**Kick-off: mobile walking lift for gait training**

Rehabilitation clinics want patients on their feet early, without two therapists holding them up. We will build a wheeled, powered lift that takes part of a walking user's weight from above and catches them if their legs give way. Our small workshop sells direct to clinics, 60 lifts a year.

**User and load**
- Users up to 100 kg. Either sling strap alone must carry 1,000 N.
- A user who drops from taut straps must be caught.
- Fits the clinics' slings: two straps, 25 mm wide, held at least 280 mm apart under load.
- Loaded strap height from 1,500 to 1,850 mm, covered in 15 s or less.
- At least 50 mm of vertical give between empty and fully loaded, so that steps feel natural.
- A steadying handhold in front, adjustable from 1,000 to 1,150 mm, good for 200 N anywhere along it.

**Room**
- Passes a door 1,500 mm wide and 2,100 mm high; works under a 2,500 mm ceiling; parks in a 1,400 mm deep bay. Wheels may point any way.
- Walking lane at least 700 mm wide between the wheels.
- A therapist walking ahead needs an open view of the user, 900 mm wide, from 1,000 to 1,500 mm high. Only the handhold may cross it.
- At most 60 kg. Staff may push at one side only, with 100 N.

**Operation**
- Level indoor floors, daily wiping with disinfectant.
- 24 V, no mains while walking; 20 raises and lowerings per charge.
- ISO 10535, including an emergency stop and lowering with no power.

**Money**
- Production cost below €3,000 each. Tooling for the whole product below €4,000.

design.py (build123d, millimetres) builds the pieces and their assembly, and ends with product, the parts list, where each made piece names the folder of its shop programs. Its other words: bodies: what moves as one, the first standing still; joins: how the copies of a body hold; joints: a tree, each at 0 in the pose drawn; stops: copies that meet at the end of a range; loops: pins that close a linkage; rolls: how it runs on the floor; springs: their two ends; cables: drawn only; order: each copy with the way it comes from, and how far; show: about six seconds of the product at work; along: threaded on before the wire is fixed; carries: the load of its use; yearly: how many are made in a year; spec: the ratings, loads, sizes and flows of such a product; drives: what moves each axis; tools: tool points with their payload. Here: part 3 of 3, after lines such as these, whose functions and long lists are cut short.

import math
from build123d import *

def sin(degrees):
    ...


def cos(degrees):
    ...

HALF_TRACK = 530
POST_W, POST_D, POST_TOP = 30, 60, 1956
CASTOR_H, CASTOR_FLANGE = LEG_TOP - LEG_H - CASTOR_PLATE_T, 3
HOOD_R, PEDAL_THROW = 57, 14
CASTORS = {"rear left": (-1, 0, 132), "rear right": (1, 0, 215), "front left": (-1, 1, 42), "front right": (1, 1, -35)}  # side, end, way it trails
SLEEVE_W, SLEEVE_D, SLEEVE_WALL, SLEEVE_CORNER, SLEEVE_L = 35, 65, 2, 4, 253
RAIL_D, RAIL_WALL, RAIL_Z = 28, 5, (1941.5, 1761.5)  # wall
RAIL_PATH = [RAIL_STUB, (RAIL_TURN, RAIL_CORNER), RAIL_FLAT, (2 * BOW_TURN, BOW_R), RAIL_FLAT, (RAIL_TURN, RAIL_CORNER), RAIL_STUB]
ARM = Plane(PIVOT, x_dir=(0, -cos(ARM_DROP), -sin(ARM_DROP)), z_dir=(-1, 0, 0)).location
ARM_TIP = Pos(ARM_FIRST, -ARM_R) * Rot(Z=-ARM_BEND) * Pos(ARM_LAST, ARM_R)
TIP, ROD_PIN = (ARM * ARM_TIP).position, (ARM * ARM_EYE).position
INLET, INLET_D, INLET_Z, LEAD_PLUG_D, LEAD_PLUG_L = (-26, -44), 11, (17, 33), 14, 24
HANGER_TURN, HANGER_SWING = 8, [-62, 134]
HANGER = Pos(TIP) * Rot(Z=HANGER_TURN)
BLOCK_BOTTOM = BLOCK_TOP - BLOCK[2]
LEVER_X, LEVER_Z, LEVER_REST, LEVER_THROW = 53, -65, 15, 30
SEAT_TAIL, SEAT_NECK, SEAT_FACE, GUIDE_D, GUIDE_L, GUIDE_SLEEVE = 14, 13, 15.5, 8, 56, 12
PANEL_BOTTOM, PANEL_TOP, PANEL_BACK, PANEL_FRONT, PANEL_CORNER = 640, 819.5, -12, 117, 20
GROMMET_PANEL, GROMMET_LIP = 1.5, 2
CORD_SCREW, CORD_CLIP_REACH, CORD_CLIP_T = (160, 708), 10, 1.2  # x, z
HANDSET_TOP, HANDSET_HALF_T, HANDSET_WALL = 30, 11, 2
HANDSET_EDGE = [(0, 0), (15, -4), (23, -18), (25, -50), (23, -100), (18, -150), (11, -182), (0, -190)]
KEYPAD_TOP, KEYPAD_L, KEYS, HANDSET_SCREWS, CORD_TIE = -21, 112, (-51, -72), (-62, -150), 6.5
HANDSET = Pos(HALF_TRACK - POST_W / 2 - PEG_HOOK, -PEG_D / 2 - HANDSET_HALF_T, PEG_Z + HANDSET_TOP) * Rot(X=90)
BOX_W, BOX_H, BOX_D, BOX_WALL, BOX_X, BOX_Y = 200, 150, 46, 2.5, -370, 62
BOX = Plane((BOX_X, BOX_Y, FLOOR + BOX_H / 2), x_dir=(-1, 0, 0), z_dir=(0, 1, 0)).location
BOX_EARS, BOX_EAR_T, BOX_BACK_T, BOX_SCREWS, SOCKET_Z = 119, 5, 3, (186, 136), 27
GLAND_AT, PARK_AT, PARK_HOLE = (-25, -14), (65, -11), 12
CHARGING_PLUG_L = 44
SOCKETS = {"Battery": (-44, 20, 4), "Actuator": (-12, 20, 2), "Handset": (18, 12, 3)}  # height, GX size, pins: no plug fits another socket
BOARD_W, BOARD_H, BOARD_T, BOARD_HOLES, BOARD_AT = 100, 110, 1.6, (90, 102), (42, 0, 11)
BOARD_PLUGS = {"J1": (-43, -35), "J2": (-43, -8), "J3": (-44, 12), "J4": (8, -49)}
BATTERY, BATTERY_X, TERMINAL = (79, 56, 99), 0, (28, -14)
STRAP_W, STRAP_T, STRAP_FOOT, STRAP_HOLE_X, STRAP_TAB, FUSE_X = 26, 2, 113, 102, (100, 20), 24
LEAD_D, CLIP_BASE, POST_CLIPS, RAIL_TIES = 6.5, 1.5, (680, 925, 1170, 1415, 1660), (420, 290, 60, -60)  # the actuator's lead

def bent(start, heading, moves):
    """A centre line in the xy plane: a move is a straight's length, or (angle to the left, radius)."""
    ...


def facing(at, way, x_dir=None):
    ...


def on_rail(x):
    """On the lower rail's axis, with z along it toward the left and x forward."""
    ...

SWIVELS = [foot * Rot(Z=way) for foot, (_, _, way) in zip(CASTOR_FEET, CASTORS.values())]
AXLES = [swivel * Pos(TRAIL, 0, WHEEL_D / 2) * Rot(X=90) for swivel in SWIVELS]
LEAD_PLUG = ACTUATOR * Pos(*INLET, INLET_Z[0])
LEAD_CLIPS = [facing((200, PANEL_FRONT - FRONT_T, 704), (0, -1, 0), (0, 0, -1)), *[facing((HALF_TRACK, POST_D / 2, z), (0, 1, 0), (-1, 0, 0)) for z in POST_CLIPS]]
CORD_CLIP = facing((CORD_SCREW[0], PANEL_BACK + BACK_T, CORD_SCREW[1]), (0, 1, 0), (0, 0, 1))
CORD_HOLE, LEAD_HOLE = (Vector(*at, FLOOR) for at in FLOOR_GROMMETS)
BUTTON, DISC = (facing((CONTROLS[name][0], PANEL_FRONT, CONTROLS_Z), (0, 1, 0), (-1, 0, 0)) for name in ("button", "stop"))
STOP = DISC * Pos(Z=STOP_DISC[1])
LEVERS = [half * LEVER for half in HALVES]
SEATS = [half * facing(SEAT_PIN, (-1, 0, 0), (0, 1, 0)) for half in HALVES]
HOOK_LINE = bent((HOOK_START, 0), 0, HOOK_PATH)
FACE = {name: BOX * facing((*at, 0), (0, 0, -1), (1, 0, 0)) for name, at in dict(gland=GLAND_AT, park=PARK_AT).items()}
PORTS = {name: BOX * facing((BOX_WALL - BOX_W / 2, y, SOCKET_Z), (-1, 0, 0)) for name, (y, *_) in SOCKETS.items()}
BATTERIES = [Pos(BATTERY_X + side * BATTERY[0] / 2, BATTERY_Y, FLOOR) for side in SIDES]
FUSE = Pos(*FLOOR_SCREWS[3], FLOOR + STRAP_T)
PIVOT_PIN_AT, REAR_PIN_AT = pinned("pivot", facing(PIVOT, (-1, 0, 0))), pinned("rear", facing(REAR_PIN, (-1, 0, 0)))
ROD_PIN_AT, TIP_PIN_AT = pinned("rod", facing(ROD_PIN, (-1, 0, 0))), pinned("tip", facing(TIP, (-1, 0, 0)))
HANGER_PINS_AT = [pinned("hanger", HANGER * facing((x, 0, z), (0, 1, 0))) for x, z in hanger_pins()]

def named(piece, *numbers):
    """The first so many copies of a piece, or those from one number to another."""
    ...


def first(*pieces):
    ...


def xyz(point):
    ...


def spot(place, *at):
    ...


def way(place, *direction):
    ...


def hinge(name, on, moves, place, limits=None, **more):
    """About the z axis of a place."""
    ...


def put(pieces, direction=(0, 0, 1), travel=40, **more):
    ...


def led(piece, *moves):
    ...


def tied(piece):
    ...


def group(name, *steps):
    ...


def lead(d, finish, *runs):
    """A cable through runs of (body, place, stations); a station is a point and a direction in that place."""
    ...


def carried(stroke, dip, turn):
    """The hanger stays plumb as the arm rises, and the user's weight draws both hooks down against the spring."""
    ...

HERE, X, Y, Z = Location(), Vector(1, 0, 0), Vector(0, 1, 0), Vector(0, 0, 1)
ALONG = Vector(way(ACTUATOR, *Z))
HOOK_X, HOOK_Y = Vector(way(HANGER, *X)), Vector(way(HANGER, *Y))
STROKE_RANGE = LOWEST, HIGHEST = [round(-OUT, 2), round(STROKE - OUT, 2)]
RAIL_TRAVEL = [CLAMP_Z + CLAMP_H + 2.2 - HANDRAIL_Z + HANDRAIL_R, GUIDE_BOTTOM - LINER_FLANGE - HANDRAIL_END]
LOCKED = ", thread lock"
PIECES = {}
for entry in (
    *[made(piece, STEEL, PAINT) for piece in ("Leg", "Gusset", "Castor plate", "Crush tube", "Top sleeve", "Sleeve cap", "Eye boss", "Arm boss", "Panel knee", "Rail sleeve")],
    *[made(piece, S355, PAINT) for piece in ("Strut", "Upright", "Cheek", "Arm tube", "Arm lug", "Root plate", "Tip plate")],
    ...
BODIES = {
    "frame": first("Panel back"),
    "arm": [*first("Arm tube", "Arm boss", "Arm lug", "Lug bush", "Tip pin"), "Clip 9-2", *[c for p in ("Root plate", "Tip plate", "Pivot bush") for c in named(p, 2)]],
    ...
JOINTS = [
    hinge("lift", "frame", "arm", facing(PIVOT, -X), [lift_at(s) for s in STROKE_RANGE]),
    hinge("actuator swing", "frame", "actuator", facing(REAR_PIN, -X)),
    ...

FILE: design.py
for n, (corner, swivel, axle) in enumerate(zip(CASTORS, SWIVELS, AXLES), 1):
    BODIES |= {f"{corner} castor": [f"Castor body-{n}"], f"{corner} wheels": [f"Castor wheels-{n}", *named("Castor tyre", 2 * n - 1, 2 * n)],
               f"{corner} brake": [f"Brake pedal-{n}"], f"{corner} steering lock": [f"Steering pedal-{n}"]}
    JOINTS += [hinge(f"{corner} swivel", "frame", f"{corner} castor", swivel * Pos(Z=CASTOR_H - 20)), hinge(f"{corner} wheels", f"{corner} castor", f"{corner} wheels", axle),
               hinge(f"{corner} brake", f"{corner} castor", f"{corner} brake", axle, [0, PEDAL_THROW], holds_by=[f"Brake pedal-{n}", f"Castor body-{n}"]),
               hinge(f"{corner} steering lock", f"{corner} castor", f"{corner} steering lock", axle, [-PEDAL_THROW, 0], holds_by=[f"Steering pedal-{n}", f"Castor body-{n}"])]


def joined(how, piece, *others):
    return [[piece, other, how] for other in others]


# Welds are MIG fillets; those on the panel's sheets are TIG stitches, and those of the posts' inserts are TIG, in grooves, and ground flush. Their beads aren't drawn
JOINS = [
    *joined("weld", "Upright-1", "Upper rail-1", "Lower rail-1", "Cheek-1", "Cheek-2"),
    *joined("weld", "Arm tube-1", *named("Root plate", 2), *named("Tip plate", 2), "Arm lug-1"),
    *joined("weld", "Arm boss-1", *named("Root plate", 2)), *joined("press", "Arm boss-1", *named("Pivot bush", 2)), *joined("press", "Arm lug-1", "Lug bush-1"),
    *joined("weld", "Panel back-1", "Panel front-1"), *joined("snap", "Panel back-1", "Window trim-1", *named("Cord grommet", 2)),
    *joined("snap", "Control box-1", "Grommet-1"), *joined("press", "Grommet-1", "Charging plug-1"), *joined("press", "Actuator housing-1", "Lead plug-1"),
    *joined("glue", "Panel front-1", "Cable clip-1"), *joined("glue", "Right post-1", *named("Cable clip", 2, len(LEAD_CLIPS))), *joined("tie", "Lower rail-1", *named("Cable tie", len(RAIL_TIES))),
    *joined("press", "Hanger bolt-1", "Nut pin-1"),
    *joined("weld", "Hanger block-1", *named("Hanger plate", 2)), *joined("press", "Hanger block-1", "Swivel bush-1"),
    *joined("glue", "Lid-1", *named("Lid block", 2)), *joined("press", "Handrail-1", *named("Plug pin", 2)),
    *joined("press", "Handrail-1", "Grip-1"),  # the foam is stretched over the tube
    *joined("glue", "Handset front-1", "Keypad-1"), *joined("snap", "Handset back-1", "Handset peg-1"),
    *joined("glue", "Battery strap-1", *named("Battery pad", 4)),
]
ORDER, FITTING = [], []
for n, side, post in ((1, -1, "Left post-1"), (2, 1, "Right post-1")):
    pair, out = (2 * n - 1, 2 * n), X * side
    plates, bosses, tubes = [f"Castor plate-{n}", f"Castor plate-{n + 2}"], named("Threaded boss", *pair), named("Crush tube", 4 * n - 3, 4 * n)
    inner_plugs, outer_plugs = (named("Inner plug", 2), named("Outer plug", 2)) if side < 0 else (["Dark plug-1"], ["Outer plug-3"])  # the handset's peg takes the right post's lower hole
    JOINS += [
        *joined("weld", f"Leg-{n}", post, f"Gusset-{n}", *plates), *joined("weld", post, f"Gusset-{n}", *bosses, *tubes), *joined("snap", f"Leg-{n}", *named("Leg cap", *pair)),
        *[[tube, bung, "press"] for plugs in (inner_plugs, outer_plugs) for tube, bung in zip(tubes[2:], plugs)],
        *joined("weld", f"Top sleeve-{n}", f"Sleeve cap-{n}", "Upper rail-1", "Lower rail-1"), *[[part, rail, "weld"] for part in (f"Strut-{n}", f"Cheek-{n}") for rail in ("Upper rail-1", "Lower rail-1")],
        *joined("weld", f"Side plate-{n}", "Panel back-1", f"Panel knee-{n}", f"Rail sleeve-{n}"), [f"Panel knee-{n}", "Panel back-1", "weld"], [f"Cheek-{n}", f"Eye boss-{n}", "weld"],
        *joined("press", f"Rail sleeve-{n}", f"Rail liner-{n}", f"Clamp liner-{n}", *named("Liner pin", *pair)), [f"Rail plug-{n}", f"Plug pin-{n}", "press"],
        *joined("press", f"Hook lever-{n}", *named("Lever bush", *pair), f"Hook pin-{n}", f"Seat dowel-{n}"), [f"Hook-{n}", f"Hook ball-{n}", "glue"],
    ]
    ORDER.append(group(f"side frame {n}", put(f"Leg-{n}"), put(post), put(f"Gusset-{n}", Y), put(plates, -Z), put(bosses + tubes, out)))
    FITTING += [
        put(f"@side frame {n}", out, 100), put(named("Washer M8", *pair), out), put(named("Panel screw" + LOCKED, *pair), out, 60),
        put(f"Leg cap-{2 * n - 1}", -Y), put(f"Leg cap-{2 * n}", Y), put(inner_plugs, -out), put(outer_plugs, out), put(f"Post plug-{n}"),
    ]


def castor_steps(n):
    parts = [f"{p}-{n}" for p in ("Castor flange", "Castor body", "Castor wheels", "Brake pedal", "Steering pedal")] + named("Castor tyre", 2 * n - 1, 2 * n)
    return [put(parts, -Z), put(named("Screw M6x16", 4 * n - 3, 4 * n)), *[led(f"Lock nut M6-{4 * n - 3 + k}", Z * -8.5, X * 120 * (k // 2 * 2 - 1)) for k in range(4)]]


def hook_steps(n):
    lever = LEVERS[n - 1]
    side, out = Vector(way(lever, *Z)), way(lever, *X)
    return group(f"hook {n}", put(f"Hook lever-{n}"), put(f"Lever bush-{2 * n - 1}", -side), put(f"Lever bush-{2 * n}", side), put(f"Hook-{n}", out), put(f"Hook pin-{n}", side),
                 put(f"Hook ball-{n}", way(lever, *HOOK_LINE % 1)))


def pin_steps(pin_copy, clip_copy, places):
    return [put(pin_copy, way(places[0], *-Z), 70), put(clip_copy, way(places[1], *-X), 16)]


FACE_WAY, PORT_WAY = Vector(way(FACE["gland"], *Z)), Vector(way(PORTS["Battery"], *Z))
ORDER += [
    group("panel", put("Panel back-1"), put(named("Panel knee", 2), Y, 140), put("Panel front-1", Y, 120), put("Side plate-1", -X), put("Side plate-2", X), put(named("Rail sleeve", 2), -Y)),
    group("top frame", put("Lower rail-1"), put(["Upright-1", *named("Strut", 2)]), put("Upper rail-1"), put(named("Top sleeve", 2), -Y), put(named("Sleeve cap", 2)), put(named("Cheek", 2), -Y),
          put(named("Eye boss", 2), -Y)),
    group("arm", put("Arm tube-1"), put(["Root plate-1", "Tip plate-1"], X), put(["Root plate-2", "Tip plate-2"], -X), put("Arm boss-1", X, 60), put("Arm lug-1", way(ARM * ARM_TIP, *-Y)),
          put(["Pivot bush-1", "Lug bush-1"], X), put("Pivot bush-2", -X)),
    hook_steps(1), hook_steps(2),
    group("spring", put("Spring sleeve-1"), put("Hanger spring-1", -HOOK_X, 100), put("Spring rod-1", -HOOK_X, 80)),
    group("hooks", put("@spring"), put("@hook 1", HOOK_X), put("@hook 2", -HOOK_X), put(named("Seat dowel", 2), HOOK_Y)),  # dowels and guide are greased
    group("hanger core", put("Hanger block-1"), put("Hanger plate-1", -HOOK_Y), put("Hanger plate-2", HOOK_Y)),
    group("hanger", put("@hanger core"), put("Swivel bush-1", -Z, 80), put("Hanger bolt-1", Z, 60), put("Hanger nut-1", -Z, 80), put("Nut pin-1", HOOK_X, 100),
          put("@hooks", -Z, 100), put(named("Buffer", 2), -Z),
          *[step for n, places in enumerate(HANGER_PINS_AT, 1) for step in pin_steps(f"Hanger pin-{n}", f"Clip 8-{n}", places)],
          put("Hanger cover-1", -HOOK_Y, 60), put("Hanger cover-2", HOOK_Y, 60), put(named("Cover screw" + LOCKED, 4))),
    group("control box", put("Control box-1"), put(first("Cable gland", "Grommet"), FACE_WAY), put("Charging plug-1", FACE_WAY), put("Gland nut-1", -FACE_WAY, 60),
          *[led(f"{name} socket-1", PORT_WAY * -18, FACE_WAY * -50) for name in SOCKETS], put([*named("Power socket nut", 2), "Panel nut-1"], PORT_WAY),
          put("Control board-1", -FACE_WAY, 60), put(named("Board screw", 4), -FACE_WAY, 60),
          put("Control box back-1", -FACE_WAY), put(named("Tapping screw", 3, 6), -FACE_WAY)),
    group("strap", put("Battery strap-1"), put(named("Battery pad", 2), -Z, 120), put("Battery pad-3", X), put("Battery pad-4", -X)),
    group("lid", put("Lid-1"), put(named("Lid block", 2), -Z, 60)),
    group("handrail", put("Handrail-1"), {"put": ["Grip-1"], "along": "Handrail-1"}),
    group("handset", put("Handset front-1"), put(["Keypad-1", *named("Handset key", 2)], -Y), tied("Cord tie-1"), put("Handset back-1", Y), put(named("Tapping screw", 2), Y)),
    put("@panel"), *FITTING, *[step for n in range(1, 5) for step in castor_steps(n)],
    put("@top frame", Z, 300), put(named("Sleeve screw" + LOCKED, 1, 2) + named("Sleeve screw" + LOCKED, 5, 6), -X), put(named("Sleeve screw" + LOCKED, 3, 4) + named("Sleeve screw" + LOCKED, 7, 8), X),
    put("@arm", -Y, 80), *pin_steps("Pivot pin-1", "Clip 12-1", PIVOT_PIN_AT),
    put(first("Actuator housing", "Actuator rod", "Lowering grip"), -Z, 200), *pin_steps("Rear pin-1", "Clip 9-1", REAR_PIN_AT), *pin_steps("Rod pin-1", "Clip 8-7", ROD_PIN_AT),
    put("@hanger", -Z, 60), *pin_steps("Tip pin-1", "Clip 9-2", TIP_PIN_AT),
    put("Window trim-1", -Y), put(named("Cord grommet", 2)),
    put("Clip screw-1", -Y), put("Cord clip-1", Y), put("Washer M4-1", Y), put("Lock nut M4-1", Y),
    put("Emergency stop disc-1", Y), put(first("Emergency stop body", "Emergency stop head"), Y), put("Emergency stop nut-1", -Y, 30), put("Emergency stop contacts-1", -Y, 30),
    put("Lowering button-1", Y, 50), put("Button nut-1", -Y, 50),
    put("@control box", Z, 200), put(named("Screw M6x16", 17, 18), -Z), put(named("Lock nut M6", 17, 18), Z, 200), put([f"{name} plug-1" for name in SOCKETS], PORT_WAY),
    # the lead's slim plug is passed down through its grommet; the lead is then clipped and tied on, and comes off the same way
    put("Cable clip-1", -Y, 20), put(named("Cable clip", 2, len(LEAD_CLIPS)), Y), *[tied(tie) for tie in named("Cable tie", len(RAIL_TIES))], put("Lead plug-1", -ALONG, 30),
    *[led(f"Battery-{n}", Y * 30, Z * 200) for n in (1, 2)], put("@strap", Z, 200), led("Fuse holder-1", Z * 20, Y * 20, Z * 180), put(named("Screw M6x16", 19, 20), -Z), put(named("Lock nut M6", 19, 20), Z, 200),
    put("@lid", Z, 80), put(named("Tapping screw", 7, 8), Y),
    put(named("Rail liner", 2), -Z), put(named("Clamp liner", 2)), put(named("Liner pin", 2), X), put(named("Liner pin", 3, 4), -X),
    put(named("Rail clamp", 2)), put(named("Clamp screw", 4), Z, 50), put("Star knob-1", X), put("Star knob-2", -X),
    put("@handrail", Z, 560), put(named("Rail plug", 2), -Z), put(named("Plug pin", 2), -Y), put("Handset peg-1", -X), put("Washer M8-5", X), put(f"Panel screw{LOCKED}-5", X, 60), put("@handset", Z, 60),
]


def terminal(battery, side):
    return (BATTERIES[battery] * Pos(side * TERMINAL[0], TERMINAL[1], BATTERY[2] + 7)).position


def plug_end(name):
    return (PORTS[name] * Pos(Z=SOCKETS[name][1] + 26)).position


def pin_end(name, across=0, deep=0):
    """A socket's solder cup, in the control box's place."""
    height, size, _ = SOCKETS[name]
    return Vector(BOX_WALL + 0.45 * size - BOX_W / 2, height + across, SOCKET_Z + deep)


def on_board(name, across=0):
    return Vector(BOARD_AT) + (BOARD_PLUGS[name][0], BOARD_PLUGS[name][1] + across, BOARD_T + 4)


def stop_clamp(block, end):
    """Where a wire enters one of the stop's two contact blocks, at its top (1) or bottom (-1)."""
    return (STOP * Pos(-5 * block, 19 * end, -39)).position


def button_tab(side):
    return (BUTTON * Pos(-4.75 * side, 0, -37)).position


def beside_rail(place, under=0, gap=0.1):
    """A station of the lead: in front of the lower rail, or so many degrees round toward its underside."""
    off = (RAIL_D + LEAD_D) / 2 + gap
    return place.position + Vector(way(place, *X)) * off * cos(under) - Z * off * sin(under), way(place, *Z)


def wire(d, colour, body, place, *stations):
    return lead(d, f"{colour} plastic", (body, place, stations))

RAIL_LINE = Pos(Z=RAIL_Z[1]) * bent((HALF_TRACK, SLEEVE_D / 2), 90, RAIL_PATH)
RAIL_ENDS = [facing(RAIL_LINE @ (s / RAIL_LINE.length), ahead := RAIL_LINE % (s / RAIL_LINE.length), ahead.cross(Z)) for s in (28, 55, 80, 105)]
IN_CLIPS = [((place * Pos(Z=CLIP_BASE + LEAD_D / 2)).position, heading) for place, heading in zip(LEAD_CLIPS, (X, *[Z] * len(POST_CLIPS)))]
IN_CORD_CLIP = (CORD_CLIP * Pos(-CORD_CLIP_REACH, 0, CORD_CLIP_T + 2)).position
FUSE_END, CORD_TOP = (FUSE * Pos(FUSE_X, 0, 13)).position, (HANDSET * Pos(HANDSET_EDGE[-1])).position
CORD_COIL, CORD_END = Vector(CORD_TOP.X, CORD_TOP.Y, 690), Vector(CORD_HOLE.X, CORD_HOLE.Y, 560)
GLAND_END, PARKED = (FACE["gland"] * Pos(Z=22)).position, (FACE["park"] * Pos(Z=GROMMET_LIP + CHARGING_PLUG_L)).position
LOOM = plug_end("Battery")

CABLES = [
    wire(3, "red", "frame", HERE, (terminal(0, 1), Z), ((terminal(0, 1) + terminal(1, -1)) / 2 + Z * 12, X), (terminal(1, -1), -Z)),
    wire(3, "red", "frame", HERE, (terminal(1, 1), Z), (terminal(1, 1) + (25, 5, 20), X), (FUSE_END + (0, -10, 50), -Z), (FUSE_END - Y * 10, -Z)),
    wire(3, "red", "frame", HERE, (FUSE_END + Y * 14, Z), (FUSE_END + (40, 14, 95), X), ((400, 66, 774), X), (stop_clamp(1, 1), -Z)),
    wire(3, "red", "frame", HERE, (stop_clamp(1, -1), -Z), (stop_clamp(0, -1) - (0, 12, 24), -X), (stop_clamp(-1, -1), Z)),
    wire(3, "red", "frame", HERE, (stop_clamp(-1, 1), Z), ((400, 80, 762), -X), ((300, 95, 700), (-2, 0, -1)), (LOOM + (400, 3, 3), -X), (LOOM + (0, 2, 2), -X)),
    wire(3, "orange", "frame", HERE, (FUSE_END + Y * 6, Z), (FUSE_END + (-25, 48, 22), -X), (LOOM + (60, -3, -3), -X), (LOOM + (0, -2, -2), -X)),
    wire(3, "black", "frame", HERE, (terminal(0, -1), Z), (terminal(0, -1) + (-30, 8, 20), -X), (LOOM + (40, -6, 8), (-3, 1, -1)), (LOOM + (0, -2, 2), -X)),
    wire(2.4, "red", "frame", HERE, (stop_clamp(-1, 1) + Y * 1.5, Z), ((405, 62, 752), (-1, -0.3, -1)), (button_tab(1) + (10, -18, 2), -X), (button_tab(1), Y)),
    wire(2.4, "yellow", "frame", HERE, (button_tab(-1), -Y), (button_tab(-1) + (-25, -10, -15), (-2, 1, -1)), (LOOM + (400, 3, -3), -X), (LOOM + (0, 2, -2), -X)),
    *[wire(2.6, colour, "frame", BOX, (pin_end("Battery", across, deep), X), ((-24, BOARD_PLUGS["J1"][1] + 5.08 * pitch - 2, SOCKET_Z + 4), X), (on_board("J1", 5.08 * pitch), -Z))
      for colour, across, deep, pitch in (("red", 3, 3, 1.5), ("black", 3, -3, 0.5), ("orange", -3, -3, -0.5), ("yellow", -3, 3, -1.5))],
    *[wire(2.6, colour, "frame", BOX, (pin_end("Actuator", 4 * side), X), ((-22, -10 + 3 * side, 28), X), (on_board("J2", 2.5 * side), -Z)) for colour, side in (("brown", 1), ("blue", -1))],
    wire(3, "grey", "frame", BOX, (pin_end("Handset"), X), ((-62, 10, 26), X), ((-22, 12, 26), X), (on_board("J3"), -Z)),
    wire(4, "#e6e2d2", "frame", BOX, ((*GLAND_AT, -22), Z), ((*GLAND_AT, 8), Z), ((-30, -34, 20), (0, -1, 0)), ((-16, -62, 24), X), ((32, -58, 30), (3, 1, 0)), (on_board("J4"), -Z)),
    wire(4, "#e6e2d2", "frame", HERE, (GLAND_END, -Y), ((GLAND_END.X + 4, PANEL_BACK, 703), -Y), ((-327, -45, 608), -Z), ((-374, -45, 536), (-1, 0, -1)), ((-449, -45, 504), -X),
         ((-496, -45, 545), Z), ((-455, -45, 644), (1, 0, 3)), ((PARKED.X + 4, PANEL_BACK - 2, PARKED.Z), Y), (PARKED, Y)),
    lead(LEAD_D, "#d9d6cc rubber",
         ("frame", HERE, [(plug_end("Actuator"), X), IN_CLIPS[0], (LEAD_HOLE + Z * 12, -Z), (LEAD_HOLE - Z * 10, -Z), ((340, 45, 585), X), ((HALF_TRACK - 45, 38, 595), (4, 0, 1)),
                          (IN_CLIPS[1][0] - Z * 30, Z), *IN_CLIPS[1:], ((HALF_TRACK, (SLEEVE_D + LEAD_D) / 2 + 0.5, POST_TOP - SLEEVE_L), Z), ((HALF_TRACK, (SLEEVE_D + LEAD_D) / 2 + 0.5, RAIL_Z[1] - 43.5), Z),
                          *[beside_rail(place, under, 1.5) for place, under in zip(RAIL_ENDS, (90, 65, 35, 10))], *[beside_rail(on_rail(x)) for x in RAIL_TIES],
                          (beside_rail(on_rail(-95), 45, 10)[0], (-2, -0.5, -1.5)), ((-100, 165, 1722), (1, -3, -1))]),
         ("actuator", LEAD_PLUG, [((0, 0, -LEAD_PLUG_L - 4), Z), ((0, 0, -LEAD_PLUG_L), Z)])),
    lead(4, "#e9e6da plastic", ("frame", HERE, [(CORD_TOP + Z * 20, -Z), (CORD_TOP + Z * CORD_TIE, -Z), (CORD_TOP - Z * 10, -Z), (CORD_COIL, -Z)])),
    lead(13, "#e9e6da plastic", ("frame", HERE, [(CORD_COIL, -Z), ((472, -24, 400), (-1, 0.2, -6)), ((348, 22, 268), (-3, 1, 0)), ((226, 62, 395), (-1, 1, 8)), (CORD_END, Z)])),
    wire(4, "#e9e6da", "frame", HERE, (CORD_END, Z), (CORD_HOLE + Z * 10, Z), (IN_CORD_CLIP + (40, 30, -6), (-1, -3, 1)), (IN_CORD_CLIP + X * 8, -X), (IN_CORD_CLIP - X * 8, -X),
         (IN_CORD_CLIP + (-45, 45, 15), (-1, 2, 0.5)), (plug_end("Handset") + X * 280, -X), (plug_end("Handset"), -X)),
    wire(2.4, "grey", "frame", HANDSET, ((0, HANDSET_EDGE[-1][1] + 20, 0), Y), ((9, HANDSET_SCREWS[1], 0), Y), ((0, KEYPAD_TOP - KEYPAD_L + 14, HANDSET_HALF_T - 0.6), Z)),
]

TRAILING = {f"{corner} swivel": (90 - heading) % 360 - 180 for corner, (_, _, heading) in CASTORS.items()}

product = {
    "name": "Overhead walking lift",
    "yearly": 60,
    "pieces": PIECES,
    "bodies": BODIES,
    "joins": JOINS,
    "joints": JOINTS,
    "loops": [{"between": ["rod", "arm"], "at": xyz(ROD_PIN), "axis": xyz(X)}, {"between": ["spring rod", "hook 2"], "at": xyz(SEATS[1].position), "axis": xyz(HOOK_Y)}],
    "stops": [*[{"joint": "stroke", "at": end, "between": first("Actuator rod", "Actuator housing")} for end in STROKE_RANGE],
              *[{"joint": f"hook {n}", "at": angle, "between": [f"Hook lever-{n}", stop]} for n in (1, 2) for angle, stop in ((0, f"Hanger pin-{8 - 3 * n}"), (LEVER_THROW, f"Buffer-{n}"))],
              {"joint": "handrail", "at": RAIL_TRAVEL[1], "between": ["Rail plug-2", "Rail liner-2"]}],
    "springs": [{"copy": "Hanger spring-1", "from": ["spring sleeve", spot(SEATS[0], 0, 0, SEAT_FACE)], "to": ["spring rod", spot(SEATS[1], 0, 0, SEAT_FACE)]}],
    "drives": [{"joint": "stroke", "by": first("Actuator housing", "Actuator rod"), "rated": 6000, "peak": 9000, "speed": 7, "brake": True}],
    "tools": [{"on": "Hanger bolt-1", "at": spot(HANGER, 0, 0, BLOCK_BOTTOM - 7), "payload_kg": 100}],
    "carries": [{"on": named("Hook", 2), "newtons": 1000}],
    # 24 V, 10 A: two 12 V 2.9 Ah blocks in series, 10 A fuse, both contacts of the emergency stop in series, battery plug, board J1.1 and J1.2.
    # The stop button cuts board, motor and lowering button. 5 V, 20 mA: from the board's regulator, for controller, amplifier, comparator and gate driver.
    # Actuator, 6.5 A rated and 9.3 A at its peak: relays K1 and K2 set the way, J2, actuator plug, lead along the right post and the lower rail.
    # The transistor Q3 in its return ramps it up and down, so the relays switch without current, and a comparator holds it to 9.5 A, start and stall included.
    # Its brake is worked by the load and its end switches lie inside it, so neither has a wire. Without power, its grip winds it down by hand.
    # Handset keys: coiled cord, handset plug, J3. Lowering button: battery plug, J1.4; it works K2 and Q3 without the controller, and blocks K1.
    # Charger, 27.6 V 0.8 A: charging lead, J4, J1.3, back to the battery's side of the stop. Buzzer: on the board.
    # The arm is driven by eye: there is no encoder. The castors and the two hooks have no drive.
    "cables": CABLES,
    "order": ORDER,
    "rolls": {"along": xyz(Y), "wheels": [[f"{corner} wheels", *named("Castor tyre", 2 * n - 1, 2 * n)] for n, corner in enumerate(CASTORS, 1)]},
    "show": [
        {"move": {**carried(LOWEST, 0, 0), "handrail": -60}, "seconds": 0.7},
        {"move": {**carried(HIGHEST, 20, 0), "handrail": 80}, "seconds": 1.9},
        {"move": TRAILING, "seconds": 0.5},
        {"move": {**carried(125, 28, 18), "roll": 300}, "seconds": 0.8, "steady": True},
        {"move": {**carried(125, 14, -18), "roll": 600}, "seconds": 0.8, "steady": True},
        {"move": {**carried(0, 0, HANGER_TURN), "handrail": 0}, "seconds": 1.5},
    ],
    "spec": {"grams": 53000, "volts": 24,
             "loads": [{"on": "Hook-1", "newtons": 1000, "way": [0, 0, -1]}]},  # the whole user on one strap
}
